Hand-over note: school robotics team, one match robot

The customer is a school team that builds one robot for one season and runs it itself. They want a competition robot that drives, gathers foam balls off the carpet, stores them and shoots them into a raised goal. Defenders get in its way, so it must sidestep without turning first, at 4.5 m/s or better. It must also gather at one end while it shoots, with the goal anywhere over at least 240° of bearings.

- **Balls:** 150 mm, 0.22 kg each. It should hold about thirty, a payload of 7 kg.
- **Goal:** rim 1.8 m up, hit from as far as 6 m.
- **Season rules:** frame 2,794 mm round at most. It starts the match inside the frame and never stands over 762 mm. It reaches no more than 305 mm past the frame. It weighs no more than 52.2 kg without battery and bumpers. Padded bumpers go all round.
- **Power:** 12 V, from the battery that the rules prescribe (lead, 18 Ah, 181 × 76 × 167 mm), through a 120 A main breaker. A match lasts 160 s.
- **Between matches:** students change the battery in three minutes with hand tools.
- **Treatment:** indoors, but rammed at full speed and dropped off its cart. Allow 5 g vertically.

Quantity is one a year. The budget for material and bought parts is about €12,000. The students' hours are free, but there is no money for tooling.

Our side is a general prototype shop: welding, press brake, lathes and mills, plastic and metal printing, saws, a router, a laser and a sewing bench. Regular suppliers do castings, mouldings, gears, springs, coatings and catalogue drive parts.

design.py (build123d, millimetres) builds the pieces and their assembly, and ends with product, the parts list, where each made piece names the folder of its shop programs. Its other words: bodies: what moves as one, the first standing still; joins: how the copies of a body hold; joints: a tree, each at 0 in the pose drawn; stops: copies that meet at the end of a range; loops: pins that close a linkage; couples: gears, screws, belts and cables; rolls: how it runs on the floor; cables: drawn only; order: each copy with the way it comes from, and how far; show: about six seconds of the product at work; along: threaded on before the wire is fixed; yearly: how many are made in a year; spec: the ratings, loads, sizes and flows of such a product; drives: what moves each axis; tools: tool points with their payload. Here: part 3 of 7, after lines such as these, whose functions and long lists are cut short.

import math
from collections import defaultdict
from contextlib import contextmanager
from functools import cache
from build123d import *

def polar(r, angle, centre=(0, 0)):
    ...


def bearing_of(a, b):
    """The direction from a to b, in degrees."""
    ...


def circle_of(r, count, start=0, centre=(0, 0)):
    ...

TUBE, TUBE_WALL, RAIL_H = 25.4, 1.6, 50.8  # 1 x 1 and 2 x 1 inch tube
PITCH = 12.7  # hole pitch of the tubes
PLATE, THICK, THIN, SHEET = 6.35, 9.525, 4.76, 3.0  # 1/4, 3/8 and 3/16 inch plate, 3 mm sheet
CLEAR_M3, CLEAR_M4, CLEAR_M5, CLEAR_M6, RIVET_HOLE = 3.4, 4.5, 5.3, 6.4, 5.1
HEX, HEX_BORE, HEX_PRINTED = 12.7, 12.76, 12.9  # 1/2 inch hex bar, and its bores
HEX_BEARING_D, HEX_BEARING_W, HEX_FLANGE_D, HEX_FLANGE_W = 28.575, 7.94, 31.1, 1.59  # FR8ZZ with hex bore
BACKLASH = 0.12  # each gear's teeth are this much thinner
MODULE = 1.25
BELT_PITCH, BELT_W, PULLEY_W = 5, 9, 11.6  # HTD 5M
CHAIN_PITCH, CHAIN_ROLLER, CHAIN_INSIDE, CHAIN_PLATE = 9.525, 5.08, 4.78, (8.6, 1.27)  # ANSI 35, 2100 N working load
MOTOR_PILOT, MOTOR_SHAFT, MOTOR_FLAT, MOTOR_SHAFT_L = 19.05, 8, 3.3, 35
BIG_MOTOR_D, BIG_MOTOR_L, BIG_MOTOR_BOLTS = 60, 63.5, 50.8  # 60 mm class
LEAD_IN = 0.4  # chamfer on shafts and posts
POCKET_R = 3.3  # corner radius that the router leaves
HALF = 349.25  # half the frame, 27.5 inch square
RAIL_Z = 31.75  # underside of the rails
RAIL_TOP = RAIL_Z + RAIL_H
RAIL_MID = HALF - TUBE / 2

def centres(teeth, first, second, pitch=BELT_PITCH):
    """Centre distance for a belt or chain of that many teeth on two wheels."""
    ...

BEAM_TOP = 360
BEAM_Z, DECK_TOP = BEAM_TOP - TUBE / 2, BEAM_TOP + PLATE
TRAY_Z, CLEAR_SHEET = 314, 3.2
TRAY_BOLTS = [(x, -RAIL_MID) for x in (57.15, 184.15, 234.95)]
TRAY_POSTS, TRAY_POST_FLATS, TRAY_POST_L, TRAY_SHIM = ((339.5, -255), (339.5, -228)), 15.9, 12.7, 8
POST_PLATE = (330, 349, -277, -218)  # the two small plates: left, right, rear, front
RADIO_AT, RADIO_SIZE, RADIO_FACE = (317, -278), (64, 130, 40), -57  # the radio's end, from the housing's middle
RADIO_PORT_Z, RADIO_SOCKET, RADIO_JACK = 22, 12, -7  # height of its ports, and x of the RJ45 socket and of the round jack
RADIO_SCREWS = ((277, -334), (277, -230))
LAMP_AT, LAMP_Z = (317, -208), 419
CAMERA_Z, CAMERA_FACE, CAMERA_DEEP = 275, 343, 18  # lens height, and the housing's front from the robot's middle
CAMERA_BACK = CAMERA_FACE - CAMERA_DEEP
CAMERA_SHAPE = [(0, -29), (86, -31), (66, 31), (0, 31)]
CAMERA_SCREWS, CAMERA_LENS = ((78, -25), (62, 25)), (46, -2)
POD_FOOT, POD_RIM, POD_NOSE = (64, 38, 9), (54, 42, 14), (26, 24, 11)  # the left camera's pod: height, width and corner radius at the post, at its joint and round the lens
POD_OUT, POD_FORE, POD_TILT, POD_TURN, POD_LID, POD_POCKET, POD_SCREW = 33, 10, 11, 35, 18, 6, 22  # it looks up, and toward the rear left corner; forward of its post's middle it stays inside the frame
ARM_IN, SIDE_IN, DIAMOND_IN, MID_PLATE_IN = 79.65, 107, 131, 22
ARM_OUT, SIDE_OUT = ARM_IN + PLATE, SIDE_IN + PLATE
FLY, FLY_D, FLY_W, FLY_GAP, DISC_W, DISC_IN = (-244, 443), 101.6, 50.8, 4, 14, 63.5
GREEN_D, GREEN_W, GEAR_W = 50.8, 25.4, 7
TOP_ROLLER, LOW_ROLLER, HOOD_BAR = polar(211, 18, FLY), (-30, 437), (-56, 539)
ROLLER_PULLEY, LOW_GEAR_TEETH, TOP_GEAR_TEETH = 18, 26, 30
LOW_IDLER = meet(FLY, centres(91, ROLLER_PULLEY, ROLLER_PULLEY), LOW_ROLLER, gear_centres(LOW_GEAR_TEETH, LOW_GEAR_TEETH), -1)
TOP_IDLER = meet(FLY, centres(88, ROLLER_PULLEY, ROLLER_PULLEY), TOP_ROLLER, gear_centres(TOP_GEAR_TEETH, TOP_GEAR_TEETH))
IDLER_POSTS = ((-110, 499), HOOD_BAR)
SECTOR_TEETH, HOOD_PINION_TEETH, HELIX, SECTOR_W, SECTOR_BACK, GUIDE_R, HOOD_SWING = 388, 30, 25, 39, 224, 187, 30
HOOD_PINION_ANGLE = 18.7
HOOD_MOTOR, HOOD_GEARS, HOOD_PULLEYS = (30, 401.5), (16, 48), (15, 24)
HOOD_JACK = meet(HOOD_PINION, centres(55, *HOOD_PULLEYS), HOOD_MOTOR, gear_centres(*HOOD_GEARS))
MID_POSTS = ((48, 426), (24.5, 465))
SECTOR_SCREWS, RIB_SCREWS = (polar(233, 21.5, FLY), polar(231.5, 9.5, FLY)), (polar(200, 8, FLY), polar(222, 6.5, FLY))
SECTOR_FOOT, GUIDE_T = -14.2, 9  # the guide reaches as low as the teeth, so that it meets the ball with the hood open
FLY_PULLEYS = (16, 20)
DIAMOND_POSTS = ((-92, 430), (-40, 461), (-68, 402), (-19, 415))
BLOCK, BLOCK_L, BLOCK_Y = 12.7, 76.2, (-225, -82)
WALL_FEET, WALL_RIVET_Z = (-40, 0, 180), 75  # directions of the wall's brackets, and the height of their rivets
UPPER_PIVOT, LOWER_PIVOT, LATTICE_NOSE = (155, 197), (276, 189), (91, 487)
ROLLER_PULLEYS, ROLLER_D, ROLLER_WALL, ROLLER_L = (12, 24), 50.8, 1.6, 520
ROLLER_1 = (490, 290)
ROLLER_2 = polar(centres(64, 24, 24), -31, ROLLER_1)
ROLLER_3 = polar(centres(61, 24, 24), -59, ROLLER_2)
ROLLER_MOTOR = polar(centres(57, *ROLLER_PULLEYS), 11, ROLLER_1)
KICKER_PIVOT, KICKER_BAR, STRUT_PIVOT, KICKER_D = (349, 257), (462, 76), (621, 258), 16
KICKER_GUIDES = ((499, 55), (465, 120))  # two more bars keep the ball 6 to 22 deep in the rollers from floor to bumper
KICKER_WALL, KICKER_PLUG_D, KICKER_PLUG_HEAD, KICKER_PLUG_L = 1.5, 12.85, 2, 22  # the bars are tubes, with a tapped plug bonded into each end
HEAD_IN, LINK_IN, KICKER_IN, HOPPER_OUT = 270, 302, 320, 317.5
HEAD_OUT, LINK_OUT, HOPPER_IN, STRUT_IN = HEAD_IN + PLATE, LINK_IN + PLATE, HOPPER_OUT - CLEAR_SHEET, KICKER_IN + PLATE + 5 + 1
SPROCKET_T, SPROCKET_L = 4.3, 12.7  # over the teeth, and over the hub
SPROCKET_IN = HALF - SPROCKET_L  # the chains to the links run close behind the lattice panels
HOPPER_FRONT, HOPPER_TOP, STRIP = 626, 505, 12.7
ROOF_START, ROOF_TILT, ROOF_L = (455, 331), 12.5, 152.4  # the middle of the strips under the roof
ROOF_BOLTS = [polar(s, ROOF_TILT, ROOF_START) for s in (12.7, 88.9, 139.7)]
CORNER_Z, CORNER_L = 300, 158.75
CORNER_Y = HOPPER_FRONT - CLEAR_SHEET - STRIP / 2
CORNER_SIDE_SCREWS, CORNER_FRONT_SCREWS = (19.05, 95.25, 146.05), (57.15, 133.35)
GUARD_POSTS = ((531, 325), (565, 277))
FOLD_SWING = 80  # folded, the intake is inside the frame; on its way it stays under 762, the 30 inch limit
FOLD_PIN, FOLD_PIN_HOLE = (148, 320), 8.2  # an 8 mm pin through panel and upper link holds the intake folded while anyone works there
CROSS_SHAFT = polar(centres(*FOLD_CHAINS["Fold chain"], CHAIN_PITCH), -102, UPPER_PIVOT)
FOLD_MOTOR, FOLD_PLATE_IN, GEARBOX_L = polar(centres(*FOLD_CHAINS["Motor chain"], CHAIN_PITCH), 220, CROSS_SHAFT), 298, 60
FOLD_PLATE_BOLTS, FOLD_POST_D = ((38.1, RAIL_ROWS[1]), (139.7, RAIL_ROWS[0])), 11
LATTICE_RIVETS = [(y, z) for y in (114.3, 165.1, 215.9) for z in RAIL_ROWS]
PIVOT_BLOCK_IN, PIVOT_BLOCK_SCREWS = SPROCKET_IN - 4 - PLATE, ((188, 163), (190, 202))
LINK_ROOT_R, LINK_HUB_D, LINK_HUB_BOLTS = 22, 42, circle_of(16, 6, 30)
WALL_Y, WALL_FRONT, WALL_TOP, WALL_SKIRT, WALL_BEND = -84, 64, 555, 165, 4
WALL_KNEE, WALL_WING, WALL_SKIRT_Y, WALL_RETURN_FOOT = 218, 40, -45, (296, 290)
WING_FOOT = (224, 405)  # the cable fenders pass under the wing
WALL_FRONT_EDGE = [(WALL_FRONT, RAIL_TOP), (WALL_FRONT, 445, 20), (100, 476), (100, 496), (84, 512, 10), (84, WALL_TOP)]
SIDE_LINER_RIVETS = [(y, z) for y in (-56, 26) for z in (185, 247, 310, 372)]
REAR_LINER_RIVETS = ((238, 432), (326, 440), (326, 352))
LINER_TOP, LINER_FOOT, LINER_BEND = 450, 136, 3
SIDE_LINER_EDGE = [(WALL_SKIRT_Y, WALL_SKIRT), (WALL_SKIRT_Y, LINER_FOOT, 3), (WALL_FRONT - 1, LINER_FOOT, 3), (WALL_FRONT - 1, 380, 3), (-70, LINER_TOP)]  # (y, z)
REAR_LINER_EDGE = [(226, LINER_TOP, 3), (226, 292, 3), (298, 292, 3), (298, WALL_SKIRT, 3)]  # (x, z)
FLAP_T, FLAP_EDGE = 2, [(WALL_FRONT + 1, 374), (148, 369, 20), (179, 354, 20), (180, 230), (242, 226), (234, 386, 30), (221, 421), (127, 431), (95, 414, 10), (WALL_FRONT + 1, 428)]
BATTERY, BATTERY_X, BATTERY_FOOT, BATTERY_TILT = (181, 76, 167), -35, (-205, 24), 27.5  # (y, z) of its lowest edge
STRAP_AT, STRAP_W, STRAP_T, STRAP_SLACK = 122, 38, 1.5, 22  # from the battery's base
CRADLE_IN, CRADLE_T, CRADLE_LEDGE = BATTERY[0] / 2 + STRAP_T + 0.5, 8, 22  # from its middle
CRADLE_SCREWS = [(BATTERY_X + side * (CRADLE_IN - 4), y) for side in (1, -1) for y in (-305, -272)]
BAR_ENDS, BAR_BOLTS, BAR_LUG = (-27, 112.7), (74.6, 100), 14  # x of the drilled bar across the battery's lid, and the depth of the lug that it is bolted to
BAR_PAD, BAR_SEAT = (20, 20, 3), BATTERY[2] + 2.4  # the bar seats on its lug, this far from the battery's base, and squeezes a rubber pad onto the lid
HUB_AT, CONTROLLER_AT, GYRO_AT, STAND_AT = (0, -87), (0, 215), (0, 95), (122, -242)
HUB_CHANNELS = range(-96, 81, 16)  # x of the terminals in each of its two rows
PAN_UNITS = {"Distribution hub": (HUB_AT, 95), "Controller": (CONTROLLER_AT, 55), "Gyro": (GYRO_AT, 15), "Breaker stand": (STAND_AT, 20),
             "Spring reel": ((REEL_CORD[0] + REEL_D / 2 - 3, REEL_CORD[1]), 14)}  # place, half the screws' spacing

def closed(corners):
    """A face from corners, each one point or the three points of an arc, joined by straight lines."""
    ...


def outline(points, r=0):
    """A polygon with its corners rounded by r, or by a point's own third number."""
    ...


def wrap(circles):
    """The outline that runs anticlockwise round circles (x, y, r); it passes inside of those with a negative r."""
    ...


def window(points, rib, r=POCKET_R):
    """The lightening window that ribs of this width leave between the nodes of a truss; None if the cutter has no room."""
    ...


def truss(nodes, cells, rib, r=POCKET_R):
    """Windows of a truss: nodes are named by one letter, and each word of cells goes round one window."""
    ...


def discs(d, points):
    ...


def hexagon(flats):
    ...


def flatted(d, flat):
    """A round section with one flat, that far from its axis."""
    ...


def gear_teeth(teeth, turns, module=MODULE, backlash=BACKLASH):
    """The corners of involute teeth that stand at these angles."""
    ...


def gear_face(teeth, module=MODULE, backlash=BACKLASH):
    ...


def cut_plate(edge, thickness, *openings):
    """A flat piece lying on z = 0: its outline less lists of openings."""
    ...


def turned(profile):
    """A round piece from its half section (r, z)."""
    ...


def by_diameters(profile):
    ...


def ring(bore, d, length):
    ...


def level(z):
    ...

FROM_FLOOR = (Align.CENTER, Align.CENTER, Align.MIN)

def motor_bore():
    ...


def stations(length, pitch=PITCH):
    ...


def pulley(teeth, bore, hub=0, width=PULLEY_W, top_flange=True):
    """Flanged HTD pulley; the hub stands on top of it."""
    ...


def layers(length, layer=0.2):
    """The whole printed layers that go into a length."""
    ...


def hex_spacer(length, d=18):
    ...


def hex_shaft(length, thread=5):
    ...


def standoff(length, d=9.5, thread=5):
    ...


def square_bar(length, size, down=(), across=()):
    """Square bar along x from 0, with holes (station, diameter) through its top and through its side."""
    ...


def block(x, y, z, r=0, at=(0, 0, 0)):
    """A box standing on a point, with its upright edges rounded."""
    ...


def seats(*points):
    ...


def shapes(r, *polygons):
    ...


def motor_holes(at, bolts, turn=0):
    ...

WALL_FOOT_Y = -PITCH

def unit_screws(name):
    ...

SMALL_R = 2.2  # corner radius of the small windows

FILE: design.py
@cache
def make_shooter_block():
    return square_bar(BLOCK_L, BLOCK, down=[(s * PITCH, CLEAR_M5) for s in (2, 4)], across=[(s * PITCH, 5) for s in (1, 3, 5)])


@cache
def make_diamond_plate():
    a, b, c, d = DIAMOND_POSTS
    return cut_plate(wrap([(*a, 7), (*c, 7), (*d, 7), (*LOW_ROLLER, 20), (*b, 7)]), PLATE, seats(LOW_IDLER, LOW_ROLLER), discs(CLEAR_M5, DIAMOND_POSTS),
                     shapes(1.6, [(-60, 402), (-28, 412), (-30, 419), (-46, 418)], [(-62, 445), (-48, 453), (-47, 444)]))


@cache
def make_diamond_post():
    return ring(CLEAR_M5, 11, DIAMOND_IN - SIDE_OUT)


@cache
def make_mid_plate():
    return cut_plate(wrap([(*MID_POSTS[0], 8), (44, 484, 8), (20, 490, 8), (*HOOD_JACK, 19)]), PLATE, seats(HOOD_JACK), discs(CLEAR_M5, [*MID_POSTS, (22, 488), (42, 482), (38, 468)]))


@cache
def make_mid_post():
    return standoff(SIDE_IN - MID_PLATE_IN - PLATE)


def hood_arm(*openings):
    edge = closed([[polar(22, a, FLY) for a in (120, 205, 290)], [(-130, 451)], [(-17, 471), (-10, 477), (-9, 486)], [(-19, 533)], [polar(7.5, a, HOOD_BAR) for a in (55, 115, 180)],
                   [polar(2.5, a, (-68.2, 530.4)) for a in (-12, -48, -84)], [(-70, 527.7), (-160, 507), (-236, 473)]])
    return cut_plate(edge, PLATE, *openings, seats(FLY, TOP_ROLLER), discs(CLEAR_M5, [HOOD_BAR]), discs(CLEAR_M4, SECTOR_SCREWS),
                     shapes(SMALL_R, [(-238, 464), (-166, 497), (-192, 465), (-222, 455)], [(-158, 500), (-132, 508), (-112, 488), (-180, 467)], [(-196, 455), (-136, 477), (-162, 448), (-204, 440)],
                            [(-128, 479), (-120, 482), (-110, 461), (-153, 452)], [(-112, 482), (-98, 488), (-76, 486), (-90, 464), (-104, 462)], [(-80, 466), (-58, 488), (-34, 488), (-28, 476)]))


@cache
def make_near_arm():
    return hood_arm(shapes(SMALL_R, [(-127, 512), (-80, 522), (-104, 492)], [(-76, 519), (-62, 521), (-63, 496), (-93, 494)]))


@cache
def make_far_arm():  # tapped for the idler plate's screw, as the ball passes close by its inner face
    return hood_arm(seats(TOP_IDLER), discs(5, IDLER_POSTS[:1]))


@cache
def make_idler_plate():  # carries the top idler's outer bearing
    return cut_plate(wrap([(*IDLER_POSTS[0], 7), (*TOP_IDLER, 19), (*IDLER_POSTS[1], 7), (*polar(1, 130, TOP_IDLER), 19)]), PLATE, seats(TOP_IDLER), discs(CLEAR_M5, IDLER_POSTS))


@cache
def make_idler_post():
    return ring(CLEAR_M5, 9.5, IDLER_PLATE_IN - ARM_OUT)


@cache
def make_hood_bar():
    return standoff(2 * ARM_IN)


def arc_about_fly(r, start, end):
    return [polar(r, a) for a in (start, (start + end) / 2, end)]


def from_fly(p):
    return p[0] - FLY[0], p[1] - FLY[1]


def herringbone(face, width, pitch_r, hand):
    """Teeth that lean by the helix angle from each side to the middle."""
    twist = hand * math.degrees(width / 2 * math.tan(math.radians(HELIX)) / pitch_r)
    with BuildPart() as teeth:
        add(Solid.extrude_linear_with_rotation(face.rotate(Axis.Z, -twist / 2), (0, 0, 0), (0, 0, width / 2), twist))
        mirror(about=level(width / 2))
    return teeth.part


@cache
def hood_sector():
    """Ball guide in front and toothed sector behind, about the flywheel's axis."""
    root, step_angle = (SECTOR_TEETH / 2 - 1.25) * MODULE, 360 / SECTOR_TEETH
    turns = [HOOD_PINION_ANGLE + k * step_angle for k in range(-34, 3)]
    teeth = closed(gear_teeth(SECTOR_TEETH, turns, backlash=2 * BACKLASH) + [arc_about_fly(root - 2, turns[-1] + 0.3, turns[0] - 0.3)])
    with BuildPart() as sector:
        with BuildSketch():
            add(closed([arc_about_fly(root - 0.4, SECTOR_FOOT, 22.8), [polar(root - 2.5, 23.3)], arc_about_fly(SECTOR_BACK, 23.3, 14), arc_about_fly(GUIDE_R + GUIDE_T, 14, 20.5), arc_about_fly(GUIDE_R, 20.5, SECTOR_FOOT + 2),
                        arc_about_fly(GUIDE_R + GUIDE_T, SECTOR_FOOT, 3), arc_about_fly(SECTOR_BACK, 3, SECTOR_FOOT)]))
        extrude(amount=SECTOR_W)
        add(herringbone(teeth, SECTOR_W, SECTOR_TEETH * MODULE / 2, 1))
        with Locations(*[from_fly(p) for p in (*SECTOR_SCREWS, *RIB_SCREWS)]):
            Hole(1.7)
    return sector.part


@cache
def make_near_sector():
    return hood_sector()


@cache
def make_far_sector():
    return hood_sector()


@cache
def hood_pinion():
    with BuildPart() as pinion:
        add(herringbone(gear_face(HOOD_PINION_TEETH, backlash=2 * BACKLASH), SECTOR_W, HOOD_PINION_TEETH * MODULE / 2, -1))
        extrude(hexagon(HEX_PRINTED), SECTOR_W, mode=Mode.SUBTRACT)
    return pinion.part


@cache
def make_near_pinion():
    return hood_pinion()


@cache
def make_far_pinion():
    return hood_pinion()


RIB_W = 6
SECTOR_IN = ARM_IN - SECTOR_W

@cache
def make_hood_rib():
    back, fillet_r = GUIDE_R + GUIDE_T, 4
    start = 3 - math.degrees(math.asin(fillet_r / (back + fillet_r)))  # where the finger's back runs into the fillet
    throat = [polar(fillet_r, a, polar(back + fillet_r, start)) for a in (180 + start, 137, 93)]
    edge = closed([arc_about_fly(SECTOR_BACK + 8, 3, 23.3), [polar(GUIDE_R + 12, 24.5)], arc_about_fly(GUIDE_R - 1, 24.5, SECTOR_FOOT + 2), arc_about_fly(back, SECTOR_FOOT, start), throat])
    return cut_plate(edge, RIB_W, discs(22, [from_fly(TOP_ROLLER)]), discs(CLEAR_M4, [from_fly(p) for p in RIB_SCREWS]))


@cache
def make_brass_disc():
    r, rim, spoke = FLY_D / 2, 38.5, 7
    with BuildPart() as disc:
        add(turned([(0, 0), (r - 1.5, 0), (r, 1.5), (r, DISC_W - 1.5), (r - 1.5, DISC_W), (0, DISC_W)]))
        inner, outer = (spoke / 2 + POCKET_R) / math.sin(math.radians(30)), math.degrees(math.asin((spoke / 2 + POCKET_R) / (rim - POCKET_R)))
        corner = polar(rim - POCKET_R, 30 - outer)
        opening = closed([[polar(POCKET_R, a, (inner, 0)) for a in (120, 180, 240)], [polar(POCKET_R, a, (corner[0], -corner[1])) for a in (-120, -70, outer - 30)],
                          [polar(rim, a) for a in (outer - 30, 0, 30 - outer)], [polar(POCKET_R, a, corner) for a in (30 - outer, 70, 120)]])
        with BuildSketch():
            add(hexagon(HEX_BORE))
            with PolarLocations(0, 6):
                add(opening)
        extrude(amount=DISC_W, mode=Mode.SUBTRACT)
    return disc.part


OUTER_BELT_IN = SIDE_OUT + HEX_FLANGE_W + 1.6  # where the pulleys and gears outside a side plate begin
FLY_BELT_IN = OUTER_BELT_IN + 2  # the flywheel's belt passes over the low roller's end screw
INNER_BELT_IN = ARM_OUT + HEX_FLANGE_W + GEAR_W
IDLER_PLATE_IN = INNER_BELT_IN + PULLEY_W + 1.4
HOOD_GEAR_W = 9.525


@cache
def make_flywheel_shaft():
    return hex_shaft(SIDE_OUT + HEX_FLANGE_W + FLY_BELT_IN + PULLEY_W)


@cache
def make_top_roller_shaft():
    return hex_shaft(ARM_OUT + HEX_FLANGE_W + INNER_BELT_IN)


@cache
def make_top_idler_shaft():
    return hex_shaft(IDLER_PLATE_IN + PLATE + HEX_FLANGE_W - ARM_IN)


@cache
def make_low_roller_shaft():
    return hex_shaft(SIDE_OUT + DIAMOND_IN + PLATE + 2 * HEX_FLANGE_W)


@cache
def make_low_idler_shaft():
    return hex_shaft(DIAMOND_IN + PLATE + HEX_FLANGE_W - INNER_BELT_IN)


@cache
def make_hood_pinion_shaft():
    return hex_shaft(2 * (SIDE_OUT + HEX_FLANGE_W))


@cache
def make_hood_jack_shaft():
    return hex_shaft(OUTER_BELT_IN + HOOD_GEAR_W - MID_PLATE_IN + HEX_FLANGE_W)


@cache
def make_disc_spacer():
    return hex_spacer(ARM_IN - DISC_IN - DISC_W)


@cache
def make_flywheel_spacer():  # holds a wheel off its brass disc
    return hex_spacer(DISC_IN - FLY_W - FLY_GAP / 2)


@cache
def make_top_roller_spacer():
    return hex_spacer(ARM_IN - GREEN_W)


@cache
def make_low_roller_spacer():
    return hex_spacer(SIDE_IN - GREEN_W, 17.4)


@cache
def make_long_roller_spacer():
    return hex_spacer(layers(SIDE_OUT + HEX_FLANGE_W - GREEN_W), 17.4)


@cache
def make_low_gear_spacer():
    return hex_spacer(DIAMOND_IN - SIDE_OUT - HEX_FLANGE_W - GEAR_W)


@cache
def make_pinion_middle_spacer():
    return hex_spacer(layers(2 * SECTOR_IN))


@cache
def make_pinion_end_spacer():
    return hex_spacer(SIDE_IN - ARM_IN)


@cache
def make_flywheel_pulley():
    return pulley(FLY_PULLEYS[1], hexagon(HEX_PRINTED), FLY_BELT_IN - SIDE_OUT - HEX_FLANGE_W)


@cache
def make_roller_drive_pulley():
    return pulley(ROLLER_PULLEY, hexagon(HEX_PRINTED), GEAR_W)


@cache
def make_idler_pulley():
    return pulley(ROLLER_PULLEY, hexagon(HEX_PRINTED))


@cache
def make_hood_jack_pulley():
    return pulley(HOOD_PULLEYS[0], hexagon(HEX_PRINTED), INNER_BELT_IN - MID_PLATE_IN - PLATE)


@cache
def make_hood_pinion_pulley():
    return pulley(HOOD_PULLEYS[1], hexagon(HEX_PRINTED), layers(INNER_BELT_IN - ARM_IN))


@cache
def make_motor_pulley_12():
    return pulley(12, motor_bore())


@cache
def make_motor_pulley_16():
    return pulley(FLY_PULLEYS[0], motor_bore())


# ======== Lattice panels, intake and hopper ========

LINK_BOLTS = [(UPPER_PIVOT[0] + y, UPPER_PIVOT[1] + z) for y, z in LINK_HUB_BOLTS]
BUSH_D, BUSH_SEAT = 10, 9.95


@cache
def make_lattice_panel():
    columns, rows = (137, 186, 236, 286, 335), (550, 470, 383, 297, 211)
    nodes = {name: (columns[c], rows[r]) for r, names in enumerate(("a b c", "defgh", "i j k", "lmnop", "q r s")) for c, name in enumerate(names) if name != " "}
    nodes["t"] = (88, 487)
    return cut_plate(outline([(100, 36), (339, 36), (339, 555, 9), (135, 555), (82, 487, 6), (133, 405), (133, 178, 20), (172, 178, 8), (172, 142, 8), (100, 142)], 4), PLATE,
                     truss(nodes, "ade aeb bef bfg bgc cgh dei eij efj fjg gjk ghk ijm jmn jno jko kop lmq mqr mnr nor ors ops", 7), shapes(POCKET_R, [(133, 540), (97, 490), (133, 476)], [(98, 480), (133, 467), (133, 420)]),
                     seats(UPPER_PIVOT, CROSS_SHAFT), discs(FOLD_PIN_HOLE, [FOLD_PIN]), discs(CLEAR_M6, [LOWER_PIVOT]), discs(CLEAR_M4, [LATTICE_NOSE]), discs(RIVET_HOLE, LATTICE_RIVETS), discs(5, PIVOT_BLOCK_SCREWS),
                     discs(10, FOLD_PLATE_BOLTS[1:]), shapes(5, [(238, 48), (325, 48), (325, 138), (238, 138)]))


@cache
def make_pivot_block():  # carries the pivot shaft's second bearing against the chain's pull
    low, high = PIVOT_BLOCK_SCREWS
    return cut_plate(wrap([(*UPPER_PIVOT, 19), (162, 161, -16), (*low, 8), (*high, 8)]), PLATE, seats(UPPER_PIVOT), discs(CLEAR_M5, PIVOT_BLOCK_SCREWS))


@cache
def make_pivot_post():
    return ring(CLEAR_M5, 11, HALF - PIVOT_BLOCK_IN - PLATE)


@cache
def make_upper_link():
    return cut_plate(wrap([(*UPPER_PIVOT, LINK_ROOT_R), (*ROLLER_1, 22), (*KICKER_PIVOT, 22)]), PLATE, discs(15, [UPPER_PIVOT]), seats(ROLLER_1), discs(CLEAR_M4, LINK_BOLTS), discs(CLEAR_M6, [KICKER_PIVOT]),
                     discs(FOLD_PIN_HOLE, [polar(math.dist(UPPER_PIVOT, FOLD_PIN), bearing_of(UPPER_PIVOT, FOLD_PIN) - FOLD_SWING, UPPER_PIVOT)]))


@cache
def make_lower_link():  # the kicker's bars fold into the hollow of its lower edge
    return cut_plate(wrap([(*LOWER_PIVOT, 16), (386, 166, -20), (422, 205, 23), (*ROLLER_2, 22), (440, 429, -200)]), PLATE, discs(BUSH_SEAT, [LOWER_PIVOT]), seats(ROLLER_2))


@cache
def make_kicker_arm():
    return cut_plate(wrap([(*KICKER_PIVOT, 20), (420, 163, -22), (*KICKER_BAR, 20), (*KICKER_GUIDES[0], 13), (504, 100, -22), (460, 182, 22)]), PLATE,
                     discs(BUSH_SEAT, [KICKER_PIVOT]), discs(CLEAR_M6, [KICKER_BAR, *KICKER_GUIDES]))


@cache
def make_kicker_strut():
    return cut_plate(wrap([(*STRUT_PIVOT, 15), (*KICKER_BAR, 13)]), PLATE, discs(BUSH_SEAT, [STRUT_PIVOT, KICKER_BAR]))


@cache
def make_kicker_bar():
    return ring(KICKER_D - 2 * KICKER_WALL, KICKER_D, 2 * (KICKER_IN - KICKER_PLUG_HEAD))


@cache
def make_kicker_plug():  # z = 0 on the kicker arm
    d, head, end = KICKER_PLUG_D, KICKER_PLUG_HEAD, KICKER_PLUG_L
    return by_diameters([(6, 0), (KICKER_D, 0), (KICKER_D, head), (d, head), (d, end - LEAD_IN), (d - 2 * LEAD_IN, end), (6, end)])


@cache
def make_pivot_bush():  # the flange lies under z = 0
    return by_diameters([(8.1, -0.8), (16, -0.8), (16, 0), (BUSH_D, 0), (BUSH_D, PLATE), (8.1, PLATE)])


@cache
def make_pivot_sleeve():  # clamped by the pivot's screw; the bush turns on it
    return ring(6.1, 8, PLATE + 1)


@cache
def make_lower_pivot_spacer():
    return ring(CLEAR_M6, 15.9, HALF - LINK_OUT - 1)


@cache
def make_kicker_pivot_spacer():
    return ring(CLEAR_M6, 12.7, KICKER_IN - LINK_OUT - 1)


@cache
def make_strut_inner_spacer():
    return standoff(HOPPER_IN - HEAD_OUT, 12.7, 6)


@cache
def make_strut_outer_spacer():
    return ring(CLEAR_M6, 32, STRUT_IN - HOPPER_OUT - 1)


def sprocket_r(teeth):
    return CHAIN_PITCH / (2 * math.sin(math.pi / teeth))


def sprocket_face(teeth):
    r, gap = sprocket_r(teeth), CHAIN_ROLLER / 2 + 0.05
    seat, tip = math.degrees(gap / r), 150 / teeth
    return closed([c for a in (360 * k / teeth for k in range(teeth)) for c in ([polar(r + gap, a - tip)], [polar(r, a - seat), polar(r - gap, a), polar(r, a + seat)], [polar(r + gap, a + tip)])])


@cache
def make_sprocket(teeth):
    with BuildPart() as sprocket:
        extrude(sprocket_face(teeth), SPROCKET_T)
        Cylinder(8.8, SPROCKET_L, align=FROM_FLOOR)
        extrude(hexagon(HEX_BORE), SPROCKET_L, mode=Mode.SUBTRACT)
    return sprocket.part


@cache
def make_chain(links, first, second):  # inner and outer side plates as four bands, joined by rollers on the free runs
    apart, r1, r2 = centres(links, first, second, CHAIN_PITCH), sprocket_r(first), sprocket_r(second)
    lean = math.degrees(math.acos((r1 - r2) / apart))
    (high, thick), play, gap = CHAIN_PLATE, (CHAIN_INSIDE - SPROCKET_T) / 2, 0.1
    with BuildPart() as chain:
        with BuildSketch(*[level(z) for out in (play, play + thick + gap) for z in (-out - thick, SPROCKET_T + out)]):
            add(wrap([(0, 0, r1 + high / 2), (apart, 0, r2 + high / 2)]))
            add(wrap([(0, 0, r1 - high / 2), (apart, 0, r2 - high / 2)]), mode=Mode.SUBTRACT)
        extrude(amount=thick)
        with Locations(*[(*polar(k * CHAIN_PITCH, side * (lean - 90), polar(r1, side * lean)), SPROCKET_T / 2) for side in (1, -1) for k in range(2, int(apart / CHAIN_PITCH) - 1)]):
            Cylinder(CHAIN_ROLLER / 2, CHAIN_INSIDE + 4 * thick + 2 * gap)
    return chain.part


@cache
def make_link_hub():  # six screws take the shaft's torque into the link
    return cut_plate(discs(LINK_HUB_D, [(0, 0)])[0], THICK, [hexagon(HEX_BORE)], discs(4, LINK_HUB_BOLTS))


@cache
def make_pivot_shaft():
    return hex_shaft(HALF + PLATE + HEX_FLANGE_W - LINK_IN)


@cache
def make_pivot_spacer():
    return hex_spacer(layers(PIVOT_BLOCK_IN - HEX_FLANGE_W - LINK_OUT - THICK))


@cache
def make_cross_shaft():
    return hex_shaft(2 * (HALF + PLATE), 0)


MOTOR_SPROCKET_OUT = FOLD_PLATE_IN + PLATE + HEX_FLANGE_W + SPROCKET_L  # the teeth's outer faces


@cache
def make_cross_shaft_spacer():
    return hex_spacer(layers(SPROCKET_IN - MOTOR_SPROCKET_OUT - 0.6), 17.4)


@cache
def make_hex_collar():  # slim, so that the chain passes it
    with BuildPart() as collar:
        add(cut_plate(discs(18.6, [(0, 0)])[0], 8, [hexagon(HEX_BORE)]))
        with Locations(Plane((0, 9, 4), z_dir=(0, 1, 0))):
            Hole(2, 5)
    return collar.part


@cache
def make_fold_plate():  # its rear edge rises over the cross rail
    rear, front = FOLD_PLATE_BOLTS
    return cut_plate(wrap([(*rear, 8), (50, 50, -9.5), (*FOLD_MOTOR, 24), (*front, 8), (*CROSS_SHAFT, 19)]), PLATE, seats(CROSS_SHAFT), discs(20, [FOLD_MOTOR]), discs(5, FOLD_PLATE_BOLTS),
                     discs(CLEAR_M4, circle_of(15.5, 2, 143, FOLD_MOTOR)))


@cache
def make_fold_plate_post():  # it passes the rail's inner wall and stands on the outer one
    return ring(CLEAR_M5, FOLD_POST_D, HALF - TUBE_WALL - FOLD_PLATE_IN - PLATE)


@cache
def make_gearbox_case():  # planetary; the motor's face lies on z = 0
    with BuildPart() as case:
        add(turned([(9.6, 0), (30, 0), (30, THIN), (20, THIN), (20, GEARBOX_L), (7.5, GEARBOX_L), (7.5, 40), (9.6, 40)]))
        with PolarLocations(BIG_MOTOR_BOLTS / 2, 2):
            Hole(CLEAR_M5 / 2)
        with Locations((0, 0, GEARBOX_L)), PolarLocations(15.5, 2):
            Hole(2, 10)
    return case.part


@cache
def make_gearbox_input():  # pressed on; it comes out of the case with the motor
    with BuildPart() as sun:
        Cylinder(9.55, 30, align=FROM_FLOOR)
        extrude(flatted(MOTOR_SHAFT - 0.02, MOTOR_FLAT), 30, mode=Mode.SUBTRACT)
    return sun.part


GEARBOX_END = GEARBOX_L + MOTOR_SPROCKET_OUT - FOLD_PLATE_IN


@cache
def make_gearbox_output():
    with BuildPart() as carrier:
        add(turned([(0, 35.3), (9.55, 35.3), (9.55, 39.95), (7.45, 39.95), (7.45, GEARBOX_END - SPROCKET_L), (0, GEARBOX_END - SPROCKET_L)]))
        extrude(level(GEARBOX_END) * hexagon(HEX), -SPROCKET_L)
        with Locations((0, 0, GEARBOX_END)):
            Hole(2.5, 14)
    return carrier.part


@cache
def make_head_plate():
    rear, middle, front = ROOF_BOLTS
    return cut_plate(wrap([(*rear, 6.3), (*ROLLER_1, 24), (490, 150, -90), (*ROLLER_3, 22), (*STRUT_PIVOT, 12), (*ROLLER_MOTOR, 31), (*front, 6.3)]), PLATE, seats(ROLLER_1, ROLLER_2, ROLLER_3),
                     motor_holes(ROLLER_MOTOR, BIG_MOTOR_BOLTS, 101), discs(CLEAR_M4, [*ROOF_BOLTS, *GUARD_POSTS]), discs(CLEAR_M6, [STRUT_PIVOT]))


@cache
def make_belt_guard():
    a, b = GUARD_POSTS
    return cut_plate(wrap([(*a, 9), (530, 287, -20), (*b, 7), (596, 290, 8), (596, 330, 8)]), THIN, discs(16, [ROLLER_MOTOR]), discs(CLEAR_M4, [*GUARD_POSTS, *circle_of(17.5, 2, 110, ROLLER_MOTOR)]))


@cache
def make_head_spacer():
    return ring(CLEAR_M4, 8, HOPPER_IN - STRIP - HEAD_OUT)


@cache
def make_roller_tube():
    return ring(ROLLER_D - 2 * ROLLER_WALL, ROLLER_D, ROLLER_L)


@cache
def make_roller_hub():  # z = 0 at its inner end
    plug, r = 16, ROLLER_D / 2 - ROLLER_WALL
    with BuildPart() as hub:
        add(turned([(0, 0), (r - 0.7, 0), (r - 0.1, 0.6), (r - 0.1, plug), (r + 1.4, plug + 1.5), (r + 1.4, plug + 3), (9.4, plug + 3), (9.4, plug + HEAD_IN - ROLLER_L / 2), (0, plug + HEAD_IN - ROLLER_L / 2)]))
        extrude(hexagon(HEX_PRINTED), 40, mode=Mode.SUBTRACT)
        with PolarLocations(16, 6, 30):
            Hole(4)
    return hub.part


INTAKE_BELT_IN = HEAD_OUT + HEX_FLANGE_W + 0.43  # two pulleys side by side fill the room up to the link


@cache
def make_long_roller_shaft():
    return hex_shaft(2 * (LINK_OUT + HEX_FLANGE_W))


@cache
def make_short_roller_shaft():
    return hex_shaft(INTAKE_BELT_IN + PULLEY_W + HEAD_OUT + HEX_FLANGE_W)


@cache
def make_roller_pulley():
    return pulley(ROLLER_PULLEYS[1], hexagon(HEX_PRINTED))


@cache
def make_roller_spacer():  # its rim keeps the link from walking off its bearing
    length = layers(LINK_IN - HEAD_OUT - HEX_FLANGE_W)
    with BuildPart() as spacer:
        add(by_diameters([(0, 0), (18, 0), (18, length - 13), (34, length - 3), (34, length - 0.6), (18, length - 0.6), (18, length), (0, length)]))
        extrude(hexagon(HEX_PRINTED), length, mode=Mode.SUBTRACT)
    return spacer.part


ROOF_SCREWS = (25.4, 127)


@cache
def make_roof_strip():
    return square_bar(ROOF_L, STRIP, down=[(s, 4) for s in ROOF_SCREWS], across=[(s, CLEAR_M4) for s in stations(ROOF_L, TUBE)])


@cache
def make_corner_strip():
    return square_bar(CORNER_L, STRIP, down=[(s, 4 if s in CORNER_FRONT_SCREWS else 3.3) for s in (6.35, 31.75, 57.15, 82.55, 107.95, 133.35)], across=[(s, 4) for s in (19.05, 44.45, 69.85, 95.25, 120.65, 146.05)])


@cache
def make_roof():  # y runs up its slope
    bay, half = 82, HOPPER_IN
    cells = [[(k * bay / 2 - bay / 2, a), (k * bay / 2 + bay / 2, a), (k * bay / 2, b)] for low, high, odd in ((14, 76, 0), (76, 138, 1)) for k in range(-6, 7) for a, b in [(low, high) if k % 2 == odd else (high, low)]]
    return cut_plate(outline([(-half, 0), (half, 0), (half, ROOF_L - 2), (-half, ROOF_L - 2)], 3), PLATE, [window(c, 10, 6) for c in cells], discs(CLEAR_M4, [(side * (half - STRIP / 2), s) for side in (1, -1) for s in ROOF_SCREWS]))


@cache
def make_hopper_side():
    return cut_plate(outline([(317, 335), (520, 318), (604, 244, 10), (634, 244, 10), (634, 272, 10), (HOPPER_FRONT, 286, 10), (HOPPER_FRONT, HOPPER_TOP), (307, 491)], 2), CLEAR_SHEET,
                     discs(CLEAR_M4, ROOF_BOLTS + [(CORNER_Y, CORNER_Z + s) for s in CORNER_SIDE_SCREWS]), discs(CLEAR_M6, [STRUT_PIVOT]))


@cache
def make_hopper_front():
    half, bay, low, high = HOPPER_IN, 119, 381, 481
    cells = [[(k * bay / 2 - bay / 2, a), (k * bay / 2 + bay / 2, a), (k * bay / 2, b)] for k in range(-4, 5) for a, b in [(high, low) if k % 2 else (low, high)]]
    return cut_plate(outline([(-half, 335), (half, 335), (half, HOPPER_TOP), (-half, HOPPER_TOP)], 2), CLEAR_SHEET, [window(c, 10, 9) for c in cells],
                     [outline([(x - 40, 346), (x + 40, 346), (x + 40, 372), (x - 40, 372)], 9) for x in range(-2 * bay, 3 * bay, bay)],
                     discs(CLEAR_M4, [(side * (half - STRIP / 2), CORNER_Z + s) for side in (1, -1) for s in CORNER_FRONT_SCREWS]))


WALL_FOOT_Z = RAIL_TOP + WALL_RIVET_Z - RAIL_Z


@cache
def make_fixed_wall():
    """One clear sheet: the side, a rear return, and a wing that is bent clear of the turret."""
    t, r = CLEAR_SHEET, WALL_BEND
    knee_in, tip = (WALL_KNEE + t * math.tan(math.radians(22.5)), WALL_Y + t), polar(WALL_WING, 135, (WALL_KNEE, WALL_Y))
    with BuildPart() as wall:
        extrude(level(RAIL_TOP) * outline([(HALF, 110), (HALF - t, 110), (HALF - t, WALL_Y + t, r), (*knee_in, r), polar(t, 45, tip), tip, (WALL_KNEE, WALL_Y, r + t), (HALF, WALL_Y, r + t)]), WALL_TOP - RAIL_TOP)
        with BuildSketch(Plane.YZ.offset(HALF - 2 * t)):
            add([outline([*WALL_FRONT_EDGE, (120, WALL_TOP), (120, RAIL_TOP)]), outline([(-100, 0), (WALL_SKIRT_Y, 0), (WALL_SKIRT_Y, WALL_SKIRT), (-100, WALL_SKIRT)])])
            add(discs(RIVET_HOLE, SIDE_LINER_RIVETS + [(WALL_FOOT_Y, WALL_FOOT_Z)]) + discs(CLEAR_M4, [LATTICE_NOSE]))
        extrude(amount=3 * t, mode=Mode.SUBTRACT)
        with BuildSketch(Plane.XZ.offset(-WALL_Y + 1)):
            add(outline([(170, 0), (HALF - 5, 0), (HALF - 5, WALL_SKIRT), (WALL_RETURN_FOOT[0], WALL_SKIRT), WALL_RETURN_FOOT, (WING_FOOT[0], WALL_RETURN_FOOT[1]), WING_FOOT, (170, WING_FOOT[1])]))
            add(discs(RIVET_HOLE, REAR_LINER_RIVETS))
        extrude(amount=-36, mode=Mode.SUBTRACT)
    return wall.part


@cache
def make_wall_liner():
    """One dark sheet, bent to line the fixed wall's side and its return."""
    x, y, t = HALF - CLEAR_SHEET, WALL_Y + CLEAR_SHEET, SHEET
    with BuildPart() as liner:
        extrude(level(WALL_SKIRT) * outline([(x, y + 8), (x - t, y + 8), (x - t, y + t, LINER_BEND), (x - 8, y + t), (x - 8, y), (x, y, LINER_BEND + t)]), LINER_TOP - WALL_SKIRT)
        with BuildSketch(Plane.YZ.offset(x - t)):
            add(outline([(y + 8, WALL_SKIRT), *SIDE_LINER_EDGE, (y + 8, LINER_TOP)]))
            add(discs(RIVET_HOLE, SIDE_LINER_RIVETS), mode=Mode.SUBTRACT)
        extrude(amount=t)
        with BuildSketch(Plane.XZ.offset(-y - t)):
            add(outline([(x - 8, LINER_TOP), *REAR_LINER_EDGE, (x - 8, WALL_SKIRT)]))
            add(discs(RIVET_HOLE, REAR_LINER_RIVETS), mode=Mode.SUBTRACT)
        extrude(amount=t)
    return liner.part


@cache
def make_hopper_flap():  # bridges the gap from the fixed wall, and hangs down behind the lattice panel's windows
    return cut_plate(outline(FLAP_EDGE, 4), FLAP_T)


@cache
def make_joint_tape():
    path = [(HALF, 30), (HALF, WALL_FRONT), (HALF + PLATE, 124), (HALF + PLATE, 180)]
    return cut_plate(outline(path + [(x + 0.3, y) for x, y in path[::-1]]), 48)


# ======== Electrics and their housings ========

def unit_case(name, x, y, z, *features):
    """The case of a bought unit that is held by two screws in its base."""
    with BuildPart() as case:
        add([block(x, y, z, 6), *features])
        with GridLocations(2 * PAN_UNITS[name][1], 0, 2, 1):
            Cylinder(2.5, 10, align=FROM_FLOOR, mode=Mode.SUBTRACT)
    return case.part


@cache
def make_distribution_hub():  # twenty-four fused channels with lever terminals
    return unit_case("Distribution hub", 225, 111, 22, *[block(13, 22, 39, 1, (x, y, 0)) for x in HUB_CHANNELS for y in (-40, 40)], *[block(11, 18, 32, 1, (x, y, 0)) for x in HUB_CHANNELS for y in (-14, 14)], block(20, 50, 39, 2, (100, 0, 0)))


@cache
def make_controller():
    return unit_case("Controller", 146, 143, 26, block(104, 112, 34, 10), *[block(8, 90, 32, 0, (x, 0, 0)) for x in (-63, 63)])


@cache
def make_gyro():
    return unit_case("Gyro", 45, 45, 13)


def on_battery(up, along):
    """(y, z) of a point that far above the battery's underside and that far from its base."""
    return polar(along, 180 - BATTERY_TILT, polar(up, 90 - BATTERY_TILT, BATTERY_FOOT))


TERMINAL_X, TERMINAL_UP, TERMINAL_WELL = 76, 22, 16


@cache
def make_battery():  # it stands on z = 0, with its underside on y = 0
    x, y, z = BATTERY
    with BuildPart() as battery:
        add([block(x, y - 3, z - 20, 4, (0, y / 2, 0)), block(x, y, 18, 4, (0, y / 2, z - 20))])
        add([block(3, y, z - 20, 0, (s, y / 2, 0)) for s in range(-77, 78, 22)])
        add([block(2.5, y - 8, 2, 0, (s, y / 2, z - 2)) for s in range(-55, 56, 22)])  # ribs across the lid
        with Locations((0, y - 18, z - 2)), GridLocations(22, 0, 6, 1):
            Cylinder(6, 2, align=FROM_FLOOR)  # caps of the cells' vents
        add([block(30, 38, TERMINAL_WELL, 0, (s * TERMINAL_X, 19, z - TERMINAL_WELL)) for s in (1, -1)], mode=Mode.SUBTRACT)
        add([block(12, 4, 10, 0, (s * TERMINAL_X, TERMINAL_UP - 6, z - TERMINAL_WELL)) for s in (1, -1)])
    return battery.part


def cradle_half(side, *back):
    """A cheek, with a ledge under the battery and a stop at its base; x = 0 at the battery's middle, and back is the cheek's edge from rear to front."""
    run = lambda up, z: (z - on_battery(up, 0)[1]) / math.sin(math.radians(BATTERY_TILT))
    ledge_end, rear, front = on_battery(0, STRAP_AT - 2), TUBE + 2 - HALF, BATTERY_FOOT[0] + 30
    stop = [on_battery((RAIL_Z + 2 - BATTERY_FOOT[1]) / math.cos(math.radians(BATTERY_TILT)), 0), on_battery(40, 0)]
    face = Plane.YZ.offset(side * CRADLE_IN)
    with BuildPart() as half:
        extrude(face * outline([(front, RAIL_Z), (rear, RAIL_Z), *back, (front, stop[1][1])]), side * CRADLE_T, dir=(1, 0, 0))
        with BuildSketch(face):
            add([outline([(ledge_end[0], RAIL_Z), (on_battery(0, run(0, RAIL_Z + 2))[0], RAIL_Z), on_battery(0, run(0, RAIL_Z + 2)), ledge_end]),
                 outline([(stop[0][0], RAIL_Z), (front, RAIL_Z), (front, stop[1][1]), *stop[::-1]])])
        extrude(amount=-side * CRADLE_LEDGE)
        with Locations(*[(x - BATTERY_X, y, RAIL_Z) for x, y in CRADLE_SCREWS if (x - BATTERY_X) * side > 0]):
            Cylinder(2, 16, align=FROM_FLOOR, mode=Mode.SUBTRACT)
    return half.part


@cache
def make_left_battery_cradle():
    return cradle_half(-1, (TUBE + 2 - HALF, RAIL_TOP - 4), on_battery(40, STRAP_AT - 20))


@cache
def make_right_battery_cradle():  # it also carries the plug, and the drilled bar on a lug
    top, end = BATTERY[1], BAR_SEAT
    lug = [on_battery(up, along) for up, along in ((top - TUBE, end), (top, end), (top, end - BAR_LUG), (top - TUBE, end - BAR_LUG))]
    with BuildPart() as cradle:
        add(cradle_half(1, (TUBE + 2 - HALF, 110), *lug[:2], on_battery(top, 70), (-240, 110)))
        extrude(Plane.YZ.offset(CRADLE_IN) * outline(lug), BAR_ENDS[1] - 4 - BATTERY_X - CRADLE_IN, dir=(1, 0, 0))
        with Locations(*[Plane((x - BATTERY_X, *on_battery(top - TUBE / 2, end)), z_dir=(0, *polar(1, 180 - BATTERY_TILT))) for x in BAR_BOLTS]):
            Hole(CLEAR_M5 / 2, BAR_LUG + 1)
        with Locations(*[Plane((CRADLE_IN + CRADLE_T, PLUG_AT[0], PLUG_AT[1] + s), z_dir=(1, 0, 0)) for s in PLUG_SCREWS]):
            Hole(1.4, 10)
    return cradle.part


@cache
def make_battery_bar():  # it lies across the lid and keeps the battery in its cradle; along x from 0
    left, right = BAR_ENDS
    with BuildPart() as strip:
        Box(right - left, TUBE, PLATE, align=(Align.MIN, Align.CENTER, Align.MIN))
        with Locations(*[(x - left, 0) for x in BAR_BOLTS]):
            Hole(CLEAR_M5 / 2)
        with Locations(*[(BAR_BOLTS[0] - left - k * TUBE, 0) for k in (1, 2, 3)]):
            Hole(5)
    return strip.part


@cache
def make_battery_pad():
    return block(*BAR_PAD, 2)


@cache
def make_battery_strap():  # its slack is the handle that the battery is drawn out by
    x, y = BATTERY[0] / 2, BATTERY[1]
    loop = lambda t: closed([[(-x - t, -t)], [(x + t, -t)], [(x + t, y + t)], [(40, y + t), (-25, y + STRAP_SLACK + t), (-x - t, y + t)]])
    return cut_plate(loop(STRAP_T), STRAP_W, [loop(0)])


BREAKER_AT, BREAKER_SCREWS, BREAKER_STUDS = (STAND_AT[0], 159), ((-15, 30), (15, -30)), ((15, 30), (-15, -30))  # (x, z), and from there
BREAKER_FLANGE, BREAKER_BUTTON = 8, (-11, -2)
GUARD_Z, GUARD_SEAT, GUARD_R, GUARD_ARM = (27, 42), 24, 17, 8.5  # from the stand: the guard's cap, and its screws' heads
STAND_FACE = STAND_AT[1] - 10
PLUG_AT, PLUG, PLUG_SCREWS = (-276, 107), (47, 105, 21), (-38, -18)  # (y, z), its size, and along it


@cache
def make_breaker_stand():
    x, z = BREAKER_AT
    with BuildPart() as stand:
        add(cut_plate(outline([(x - 27, RAIL_Z), (x + 27, RAIL_Z), (x + 27, z + 38, 5), (x - 27, z + 38, 5)]), 20, discs(3.4, [(x + u, z + v) for u, v in BREAKER_SCREWS]),
                      shapes(4, [(x - 12, 42), (x + 12, 42), (x + 12, 112), (x - 12, 112)], [(x - 15, 140), (x + 15, 140), (x + 15, 178), (x - 15, 178)])))
        with Locations(*[Plane((s, RAIL_Z, 10), z_dir=(0, 1, 0)) for s, _ in unit_screws("Breaker stand")]):
            Hole(2, 16)
    return stand.part


@cache
def make_battery_plug():  # the battery's half is the upper one
    with BuildPart() as plug:
        x, y, z = PLUG
        add([block(x, y, z - 4, 2), block(x, 60, z, 2, (0, 30 - y / 2, 0)), block(x, 22, z, 2, (0, y / 2 - 11, 0))])
        with Locations(*[(0, s, z) for s in PLUG_SCREWS]):
            CounterBoreHole(1.9, 3.6, 4)
    return plug.part


@cache
def make_main_breaker():  # with the nuts on its studs
    with BuildPart() as breaker:
        add([block(48, 73, BREAKER_FLANGE, 5), block(44, 44, 26, 4)])
        with Locations(*BREAKER_STUDS):
            Cylinder(3.2, 24, align=FROM_FLOOR)
        for p in BREAKER_STUDS:
            extrude(Pos(*p, BREAKER_FLANGE + 3) * hexagon(11.1), 5.5)
        with Locations(*BREAKER_SCREWS):
            Hole(CLEAR_M4 / 2)
    return breaker.part


@cache
def make_breaker_button():
    return block(8, 8, 8, 3, (*BREAKER_BUTTON, 26))


@cache
def make_breaker_lever():  # closed; it swings out sideways when the breaker trips
    with BuildPart() as lever:
        extrude(level(18) * outline([(22, -4), (22, 14), (25, 14), (29, 0), (29, -4)], 1), 7)
    return lever.part


GUARD_SHAPE = [(*BREAKER_SCREWS[0], GUARD_ARM), (*BREAKER_BUTTON, GUARD_R), (*BREAKER_SCREWS[1], GUARD_ARM)]  # it leaves both studs free for a socket


@cache
def make_guard_band():
    inside = wrap(GUARD_SHAPE)
    return cut_plate(offset(inside, 1.5), 7, [inside])


@cache
def make_cable_clip():
    with BuildPart() as clip:
        add([block(15, 15, 1.5, 1), block(5, 11, 9)])
        with Locations(Plane((0, 0, 4.8), z_dir=(1, 0, 0))):
            Hole(3.2)
    return clip.part


@cache
def make_breaker_guard():  # a ring with two arms, held by the breaker's screws; its scoop leads a finger to the button
    low, top = GUARD_Z
    upper, hoop, lower = GUARD_SHAPE
    with BuildPart() as guard:
        extrude(level(low) * wrap([upper, hoop, lower, (21, -4.5, -14), (*BREAKER_BUTTON, GUARD_R), (6, 23, -11)]), top - low)
        fillet(guard.edges().group_by(Axis.Z)[-1], 2)
        with Locations(*[(*p, BREAKER_FLANGE) for p in BREAKER_SCREWS]):
            Cylinder(7, low - BREAKER_FLANGE, align=FROM_FLOOR)
        with Locations(*[(*p, top) for p in BREAKER_SCREWS]):
            CounterBoreHole(CLEAR_M4 / 2, 4.5, top - GUARD_SEAT)
        with BuildSketch(Plane.XZ.shift_origin((BREAKER_BUTTON[0], 0, 0)).offset(-BREAKER_BUTTON[1])):
            add(closed([[(0, low)], [(6.5, low)], [(6.5, low + 3), (11, low + 8), (13, top)], [(0, top)]]))
        revolve(axis=Axis((*BREAKER_BUTTON, 0), (0, 0, 1)), mode=Mode.SUBTRACT)
    return guard.part


@cache
def make_electronics_tray():
    return cut_plate(outline([(46, -346), (282, -346), (320, -320), (346, -300), (346, -220), (320, -220), (312, -228), (200, -228), (170, -250), (46, -250)], 5), CLEAR_SHEET, discs(CLEAR_M5, TRAY_BOLTS),
                     discs(14, [(290, -311)]), discs(CLEAR_M4, TRAY_POSTS), discs(CLEAR_M3, SWITCH_SCREWS + COMPUTER_SCREWS))


SWITCH_AT, COMPUTER_AT = (190, -296), (272, -272)
SWITCH_SCREWS = [(SWITCH_AT[0] + s, SWITCH_AT[1]) for s in (-30, 30)]

COMPUTER_SCREWS = [(COMPUTER_AT[0] + s, COMPUTER_AT[1] - s / 2) for s in (-38, 38)]


@cache
def make_tray_spacer():  # it is the nut of the deck's bolt; the tray has screws of its own
    return standoff(BEAM_TOP - TUBE - TRAY_Z - CLEAR_SHEET, 10)


@cache
def make_tray_post():
    return cut_plate(hexagon(TRAY_POST_FLATS), TRAY_POST_L, discs(CLEAR_M4, [(0, 0)]))


@cache
def make_post_plate():  # one under the brass posts and one over them
    left, right, rear, front = POST_PLATE
    return cut_plate(outline([(left, rear), (right, rear), (right, front), (left, front)], 8), SHEET, discs(CLEAR_M4, TRAY_POSTS))


POST_PLATES_Z = (TRAY_Z + CLEAR_SHEET + TRAY_SHIM, TRAY_Z + CLEAR_SHEET + TRAY_SHIM + SHEET + TRAY_POST_L)


@cache
def make_tray_shim():
    return ring(CLEAR_M4, 8, TRAY_SHIM)


@cache
def make_deck_shim():
    return ring(CLEAR_M4, 8, BEAM_TOP - POST_PLATES_Z[1] - SHEET)


@cache
def make_network_switch():
    with BuildPart() as switch:
        add(block(92, 68, 18, 6))
        with Locations((0, 34, 9)), GridLocations(16, 0, 5, 1):
            Box(12, 20, 10, mode=Mode.SUBTRACT)
        with Locations((0, 0, 18)), GridLocations(60, 0, 2, 1):
            Hole(1.5, 8)
    return switch.part


@cache
def make_vision_computer():  # board on its two posts, with heat sink and sockets
    posts = [(x - COMPUTER_AT[0], y - COMPUTER_AT[1]) for x, y in COMPUTER_SCREWS]
    with BuildPart() as board:
        add([block(89, 56, 1.6, 3, (0, 0, 5)), block(17, 15, 15, 0, (-36, -17, 5)), block(17, 14, 16, 0, (-36, 0, 5)), *[block(1.5, 28, 14, 0, (x, 0, 5)) for x in range(-10, 20, 4)]])
        with Locations(*posts):
            Cylinder(3, 6, align=FROM_FLOOR)
            Cylinder(1.5, 6, align=FROM_FLOOR, mode=Mode.SUBTRACT)
    return board.part


@cache
def make_radio_housing():
    (x, y, z), wall = RADIO_SIZE, 2.4
    lamp = (LAMP_AT[0] - RADIO_AT[0], LAMP_AT[1] - RADIO_AT[1])
    ears = [(a - RADIO_AT[0], b - RADIO_AT[1]) for a, b in RADIO_SCREWS]
    rise = LAMP_Z - DECK_TOP
    with BuildPart() as housing:
        extrude(outline([(-x / 2, -y / 2), (x / 2, -y / 2), (x / 2, y / 2), (x / 2 - 8, lamp[1] + 17), (-x / 2 + 8, lamp[1] + 17), (-x / 2, y / 2)], 2), z)
        with BuildSketch(Plane.YZ.offset(x / 2)):
            add(outline([(-y / 2, 4), (-y / 2 + 4, z - 6), (-y / 2 + 5.5, z), (-y / 2, z)]))
        extrude(amount=-9, mode=Mode.SUBTRACT)  # the outer corner slopes back as a buttress
        with BuildSketch(level(z)):
            add(Pos(*lamp) * outline([(-24, -24), (24, -24), (24, 17), (-24, 17)], 2))
        with BuildSketch(level(rise)):
            add(Pos(*lamp) * outline([(-18, -17), (18, -17), (18, 16), (-18, 16)], 2))
        loft()
        add([block(18, 14, 5, 3, (a + 1, b, 0)) for a, b in ears])
        add([block(x - 2 * wall, 118, z - wall, 2, (0, RADIO_FACE + 58, 0)), block(31, 29, rise - 3, 2, (*lamp, 0))], mode=Mode.SUBTRACT)
        with BuildSketch(Plane.XZ.offset(y / 2)):
            add(outline([(-28, 5), (21, 5), (21, z - 3), (-28, z - 3)], 2))
        extrude(amount=-3, mode=Mode.SUBTRACT)  # the closed end lies back in a frame
        with BuildSketch(Plane.XZ.offset(y / 2)):
            with Locations((RADIO_SOCKET, RADIO_PORT_Z)):
                RectangleRounded(15, 14, 1.5)
            add(discs(9, [(RADIO_JACK, RADIO_PORT_Z)]) + discs(2.4, [(RADIO_JACK, z - 6), (RADIO_JACK, RADIO_PORT_Z + 7.5), (RADIO_SOCKET, RADIO_PORT_Z + 10)]))  # the jack, and three lights
        extrude(amount=-10, mode=Mode.SUBTRACT)
        nodes = {name: (-27 + 27 * (k % 3), -52 + 24 * (k // 3)) for k, name in enumerate("abcdefghijklmno")}
        with BuildSketch(level(z)):
            add(truss(nodes, "abe aed bce cfe deg egh ehi efi ghk gkj hik ilk jkm kmn kno klo", 3.5, 1.5))
            with Locations(lamp):
                Circle(11.25)
                Rectangle(12.85, 3.2, align=(Align.MIN, Align.CENTER))
        extrude(amount=rise - z + 1, both=True, mode=Mode.SUBTRACT)
        with Locations(*ears):
            Hole(CLEAR_M4 / 2)
        add(block(34, 44, 30, 0, (5, y / 2 + 8, 0)), mode=Mode.SUBTRACT)
        with Locations(*[(x / 2, s, z) for s in (-44, -22, 0, 26)]):
            Box(2, 8, 4, mode=Mode.SUBTRACT)  # notches along the top edge
    return housing.part


@cache
def make_radio():
    with BuildPart() as radio:
        add(block(58.8, 92, RADIO_SIZE[2] - 2.5, 3))
        with Locations((RADIO_SOCKET, 0, RADIO_PORT_Z)), GridLocations(0, 92, 1, 2):
            Box(14, 16, 11, mode=Mode.SUBTRACT)
        with Locations(Plane((RADIO_JACK, -46, RADIO_PORT_Z), z_dir=(0, -1, 0))):
            Hole(3, 9)
    return radio.part


@cache
def make_lamp_base():  # 22 mm panel lamp with the key of IEC 60947-5-1; the panel's face on z = 0
    with BuildPart() as base:
        add([turned([(0, -22), (11.1, -22), (11.1, 0), (20, 0), (21.5, 2), (21.5, 19), (0, 19)]), block(4, 3, 2.5, 0, (10.6, 0, -2.5))])
    return base.part


@cache
def make_lamp_lens():
    with BuildPart() as lens:
        add(turned([(0, 19), (21.5, 19), (21.5, 24), (20.8, 24.4), (20.5, 28), (19.6, 28.4), (19.2, 32), (18.2, 32.4), (17.6, 36), (16.4, 36.4), (15, 40), (11, 42), (0, 42.5)]))
        with PolarLocations(0, 24):
            add(Solid.extrude(Plane.XZ.offset(-0.35) * outline([(21, 21), (23, 21), (23, 39), (14.8, 39), (18.4, 32), (20.2, 25)]), (0, -0.7, 0)), mode=Mode.SUBTRACT)  # flutes
    return lens.part


@cache
def make_lamp_nut():
    return ring(22.2, 28, 7)


def camera_shape(hand):
    return [(hand * x, y) for x, y in CAMERA_SHAPE]


CAMERA_HOLES = {hand: [BEAM_Z - k * PITCH - CAMERA_Z for k in holes] for hand, holes in ((-1, (7, 5)), (1, (4, 6)))}  # the post's holes for a tray's bolt and its peg


def camera_tray(hand):
    """The end at x = 0 is bolted through the post, and a peg keeps it from turning; it opens toward +z."""
    (bolt, peg), z = CAMERA_HOLES[hand], RAIL_MID - CAMERA_BACK
    with BuildPart() as tray:
        extrude(outline(camera_shape(hand), 3), CAMERA_DEEP)
        extrude(level(2) * outline([(hand * x, y) for x, y in ((3, -26), (70, -26), (72, -14), (62, 16), (54, 28), (3, 28))], 1.5), CAMERA_DEEP, mode=Mode.SUBTRACT)
        with Locations(*[(hand * x, y) for x, y in CAMERA_SCREWS]):
            Hole(1.4)
        with Locations((hand * 16, 0)):
            Hole(5)
        with Locations(Plane((hand * 4, bolt, z), z_dir=(hand, 0, 0))):
            Hole(CLEAR_M5 / 2, 5)
        with Locations(Plane((0, peg, z), z_dir=(-hand, 0, 0))):
            Cone(2.35, 1.8, TUBE_WALL, align=FROM_FLOOR)
    return tray.part


def camera_lid(hand):
    lens = (hand * CAMERA_LENS[0], CAMERA_LENS[1])
    with BuildPart() as lid:
        extrude(outline(camera_shape(hand), 3), 2)
        with BuildSketch(level(2)):
            add(outline([(hand * x, y) for x, y in ((4, -26), (72, -27), (58, 19), (4, 27))], 2))
        with BuildSketch(level(8)):
            add(outline([(hand * x, y) for x, y in ((26, -17), (62, -17), (59, 13), (26, 13))], 2))
        loft()
        add(block(20, 20, 9, 0, (*lens, 0)), mode=Mode.SUBTRACT)
        with Locations(*[(hand * x, y) for x, y in CAMERA_SCREWS]):
            Hole(1.9)
    return lid.part


@cache
def make_rear_camera_tray():
    return camera_tray(-1)


@cache
def make_rear_camera_lid():
    return camera_lid(-1)


@cache
def make_side_camera_tray():
    return camera_tray(1)


@cache
def make_side_camera_lid():
    return camera_lid(1)


@cache
def make_camera():  # board with its lens holder, on a foam pad
    with BuildPart() as camera:
        add([block(32, 32, 4, 2), block(19, 19, 17, 0)])
        Cylinder(7, 22, align=FROM_FLOOR)
        with Locations((0, 0, 22)):
            Hole(3.5, 1.5)
    return camera.part


def pod_joint(share=1):
    """Where the pod meets its lid, or a section that share of the way there; z runs away from the post, and x up."""
    return Pos(4 - 6 * share, POD_FORE, POD_OUT * share) * Rot(X=POD_TURN * share) * Rot(Y=-POD_TILT * share)


@cache
def make_left_camera_pod():
    with BuildPart() as pod:
        for share, size in ((0, POD_FOOT), (0.5, (59, 42, 12)), (1, POD_RIM)):
            with BuildSketch(Plane(pod_joint(share))):
                RectangleRounded(*size)
        loft()
        with Locations(pod_joint()):
            Box(33, 33, 2 * POD_POCKET, mode=Mode.SUBTRACT)
            with Locations((0, 20)):
                Box(5, 12, 2 * POD_POCKET, mode=Mode.SUBTRACT)  # for the lead
            with GridLocations(2 * POD_SCREW, 0, 2, 1):
                Hole(1.4, 12)
        with Locations((-PITCH, 0), (PITCH, 0)):
            Cylinder(1.7, 14, align=FROM_FLOOR, mode=Mode.SUBTRACT)
    return pod.part


@cache
def make_left_camera_lid():  # a dome round the lens
    with BuildPart() as lid:
        for z, size in ((0, POD_RIM), (POD_LID / 2, (46, 37, 15)), (POD_LID, POD_NOSE)):
            with BuildSketch(level(z)):
                RectangleRounded(*size)
        loft()
        add(block(20, 20, 12), mode=Mode.SUBTRACT)
        Hole(7.5)
        with GridLocations(2 * POD_SCREW, 0, 2, 1):
            Hole(1.9)
        with BuildSketch(level(3)), GridLocations(2 * POD_SCREW + 10, 0, 2, 1):
            SlotCenterToCenter(10, 7.6)
        extrude(amount=POD_LID, mode=Mode.SUBTRACT)  # notches for the screws' heads
    return lid.part


@cache
def make_cable_tie(width, high):
    """Drawn closed round a rectangle."""
    inside = [(-width / 2, -high / 2), (width / 2, -high / 2), (width / 2, high / 2), (-width / 2, high / 2)]
    with BuildPart() as tie:
        add(cut_plate(outline([(x + math.copysign(1.2, x), y + math.copysign(1.2, y)) for x, y in inside], 1.2), 4.8, [outline(inside)]))
        add(block(5, 7, 7, 1, (-width / 2 - 2.6, high / 2 - 4, -1.1)))
    return tie.part
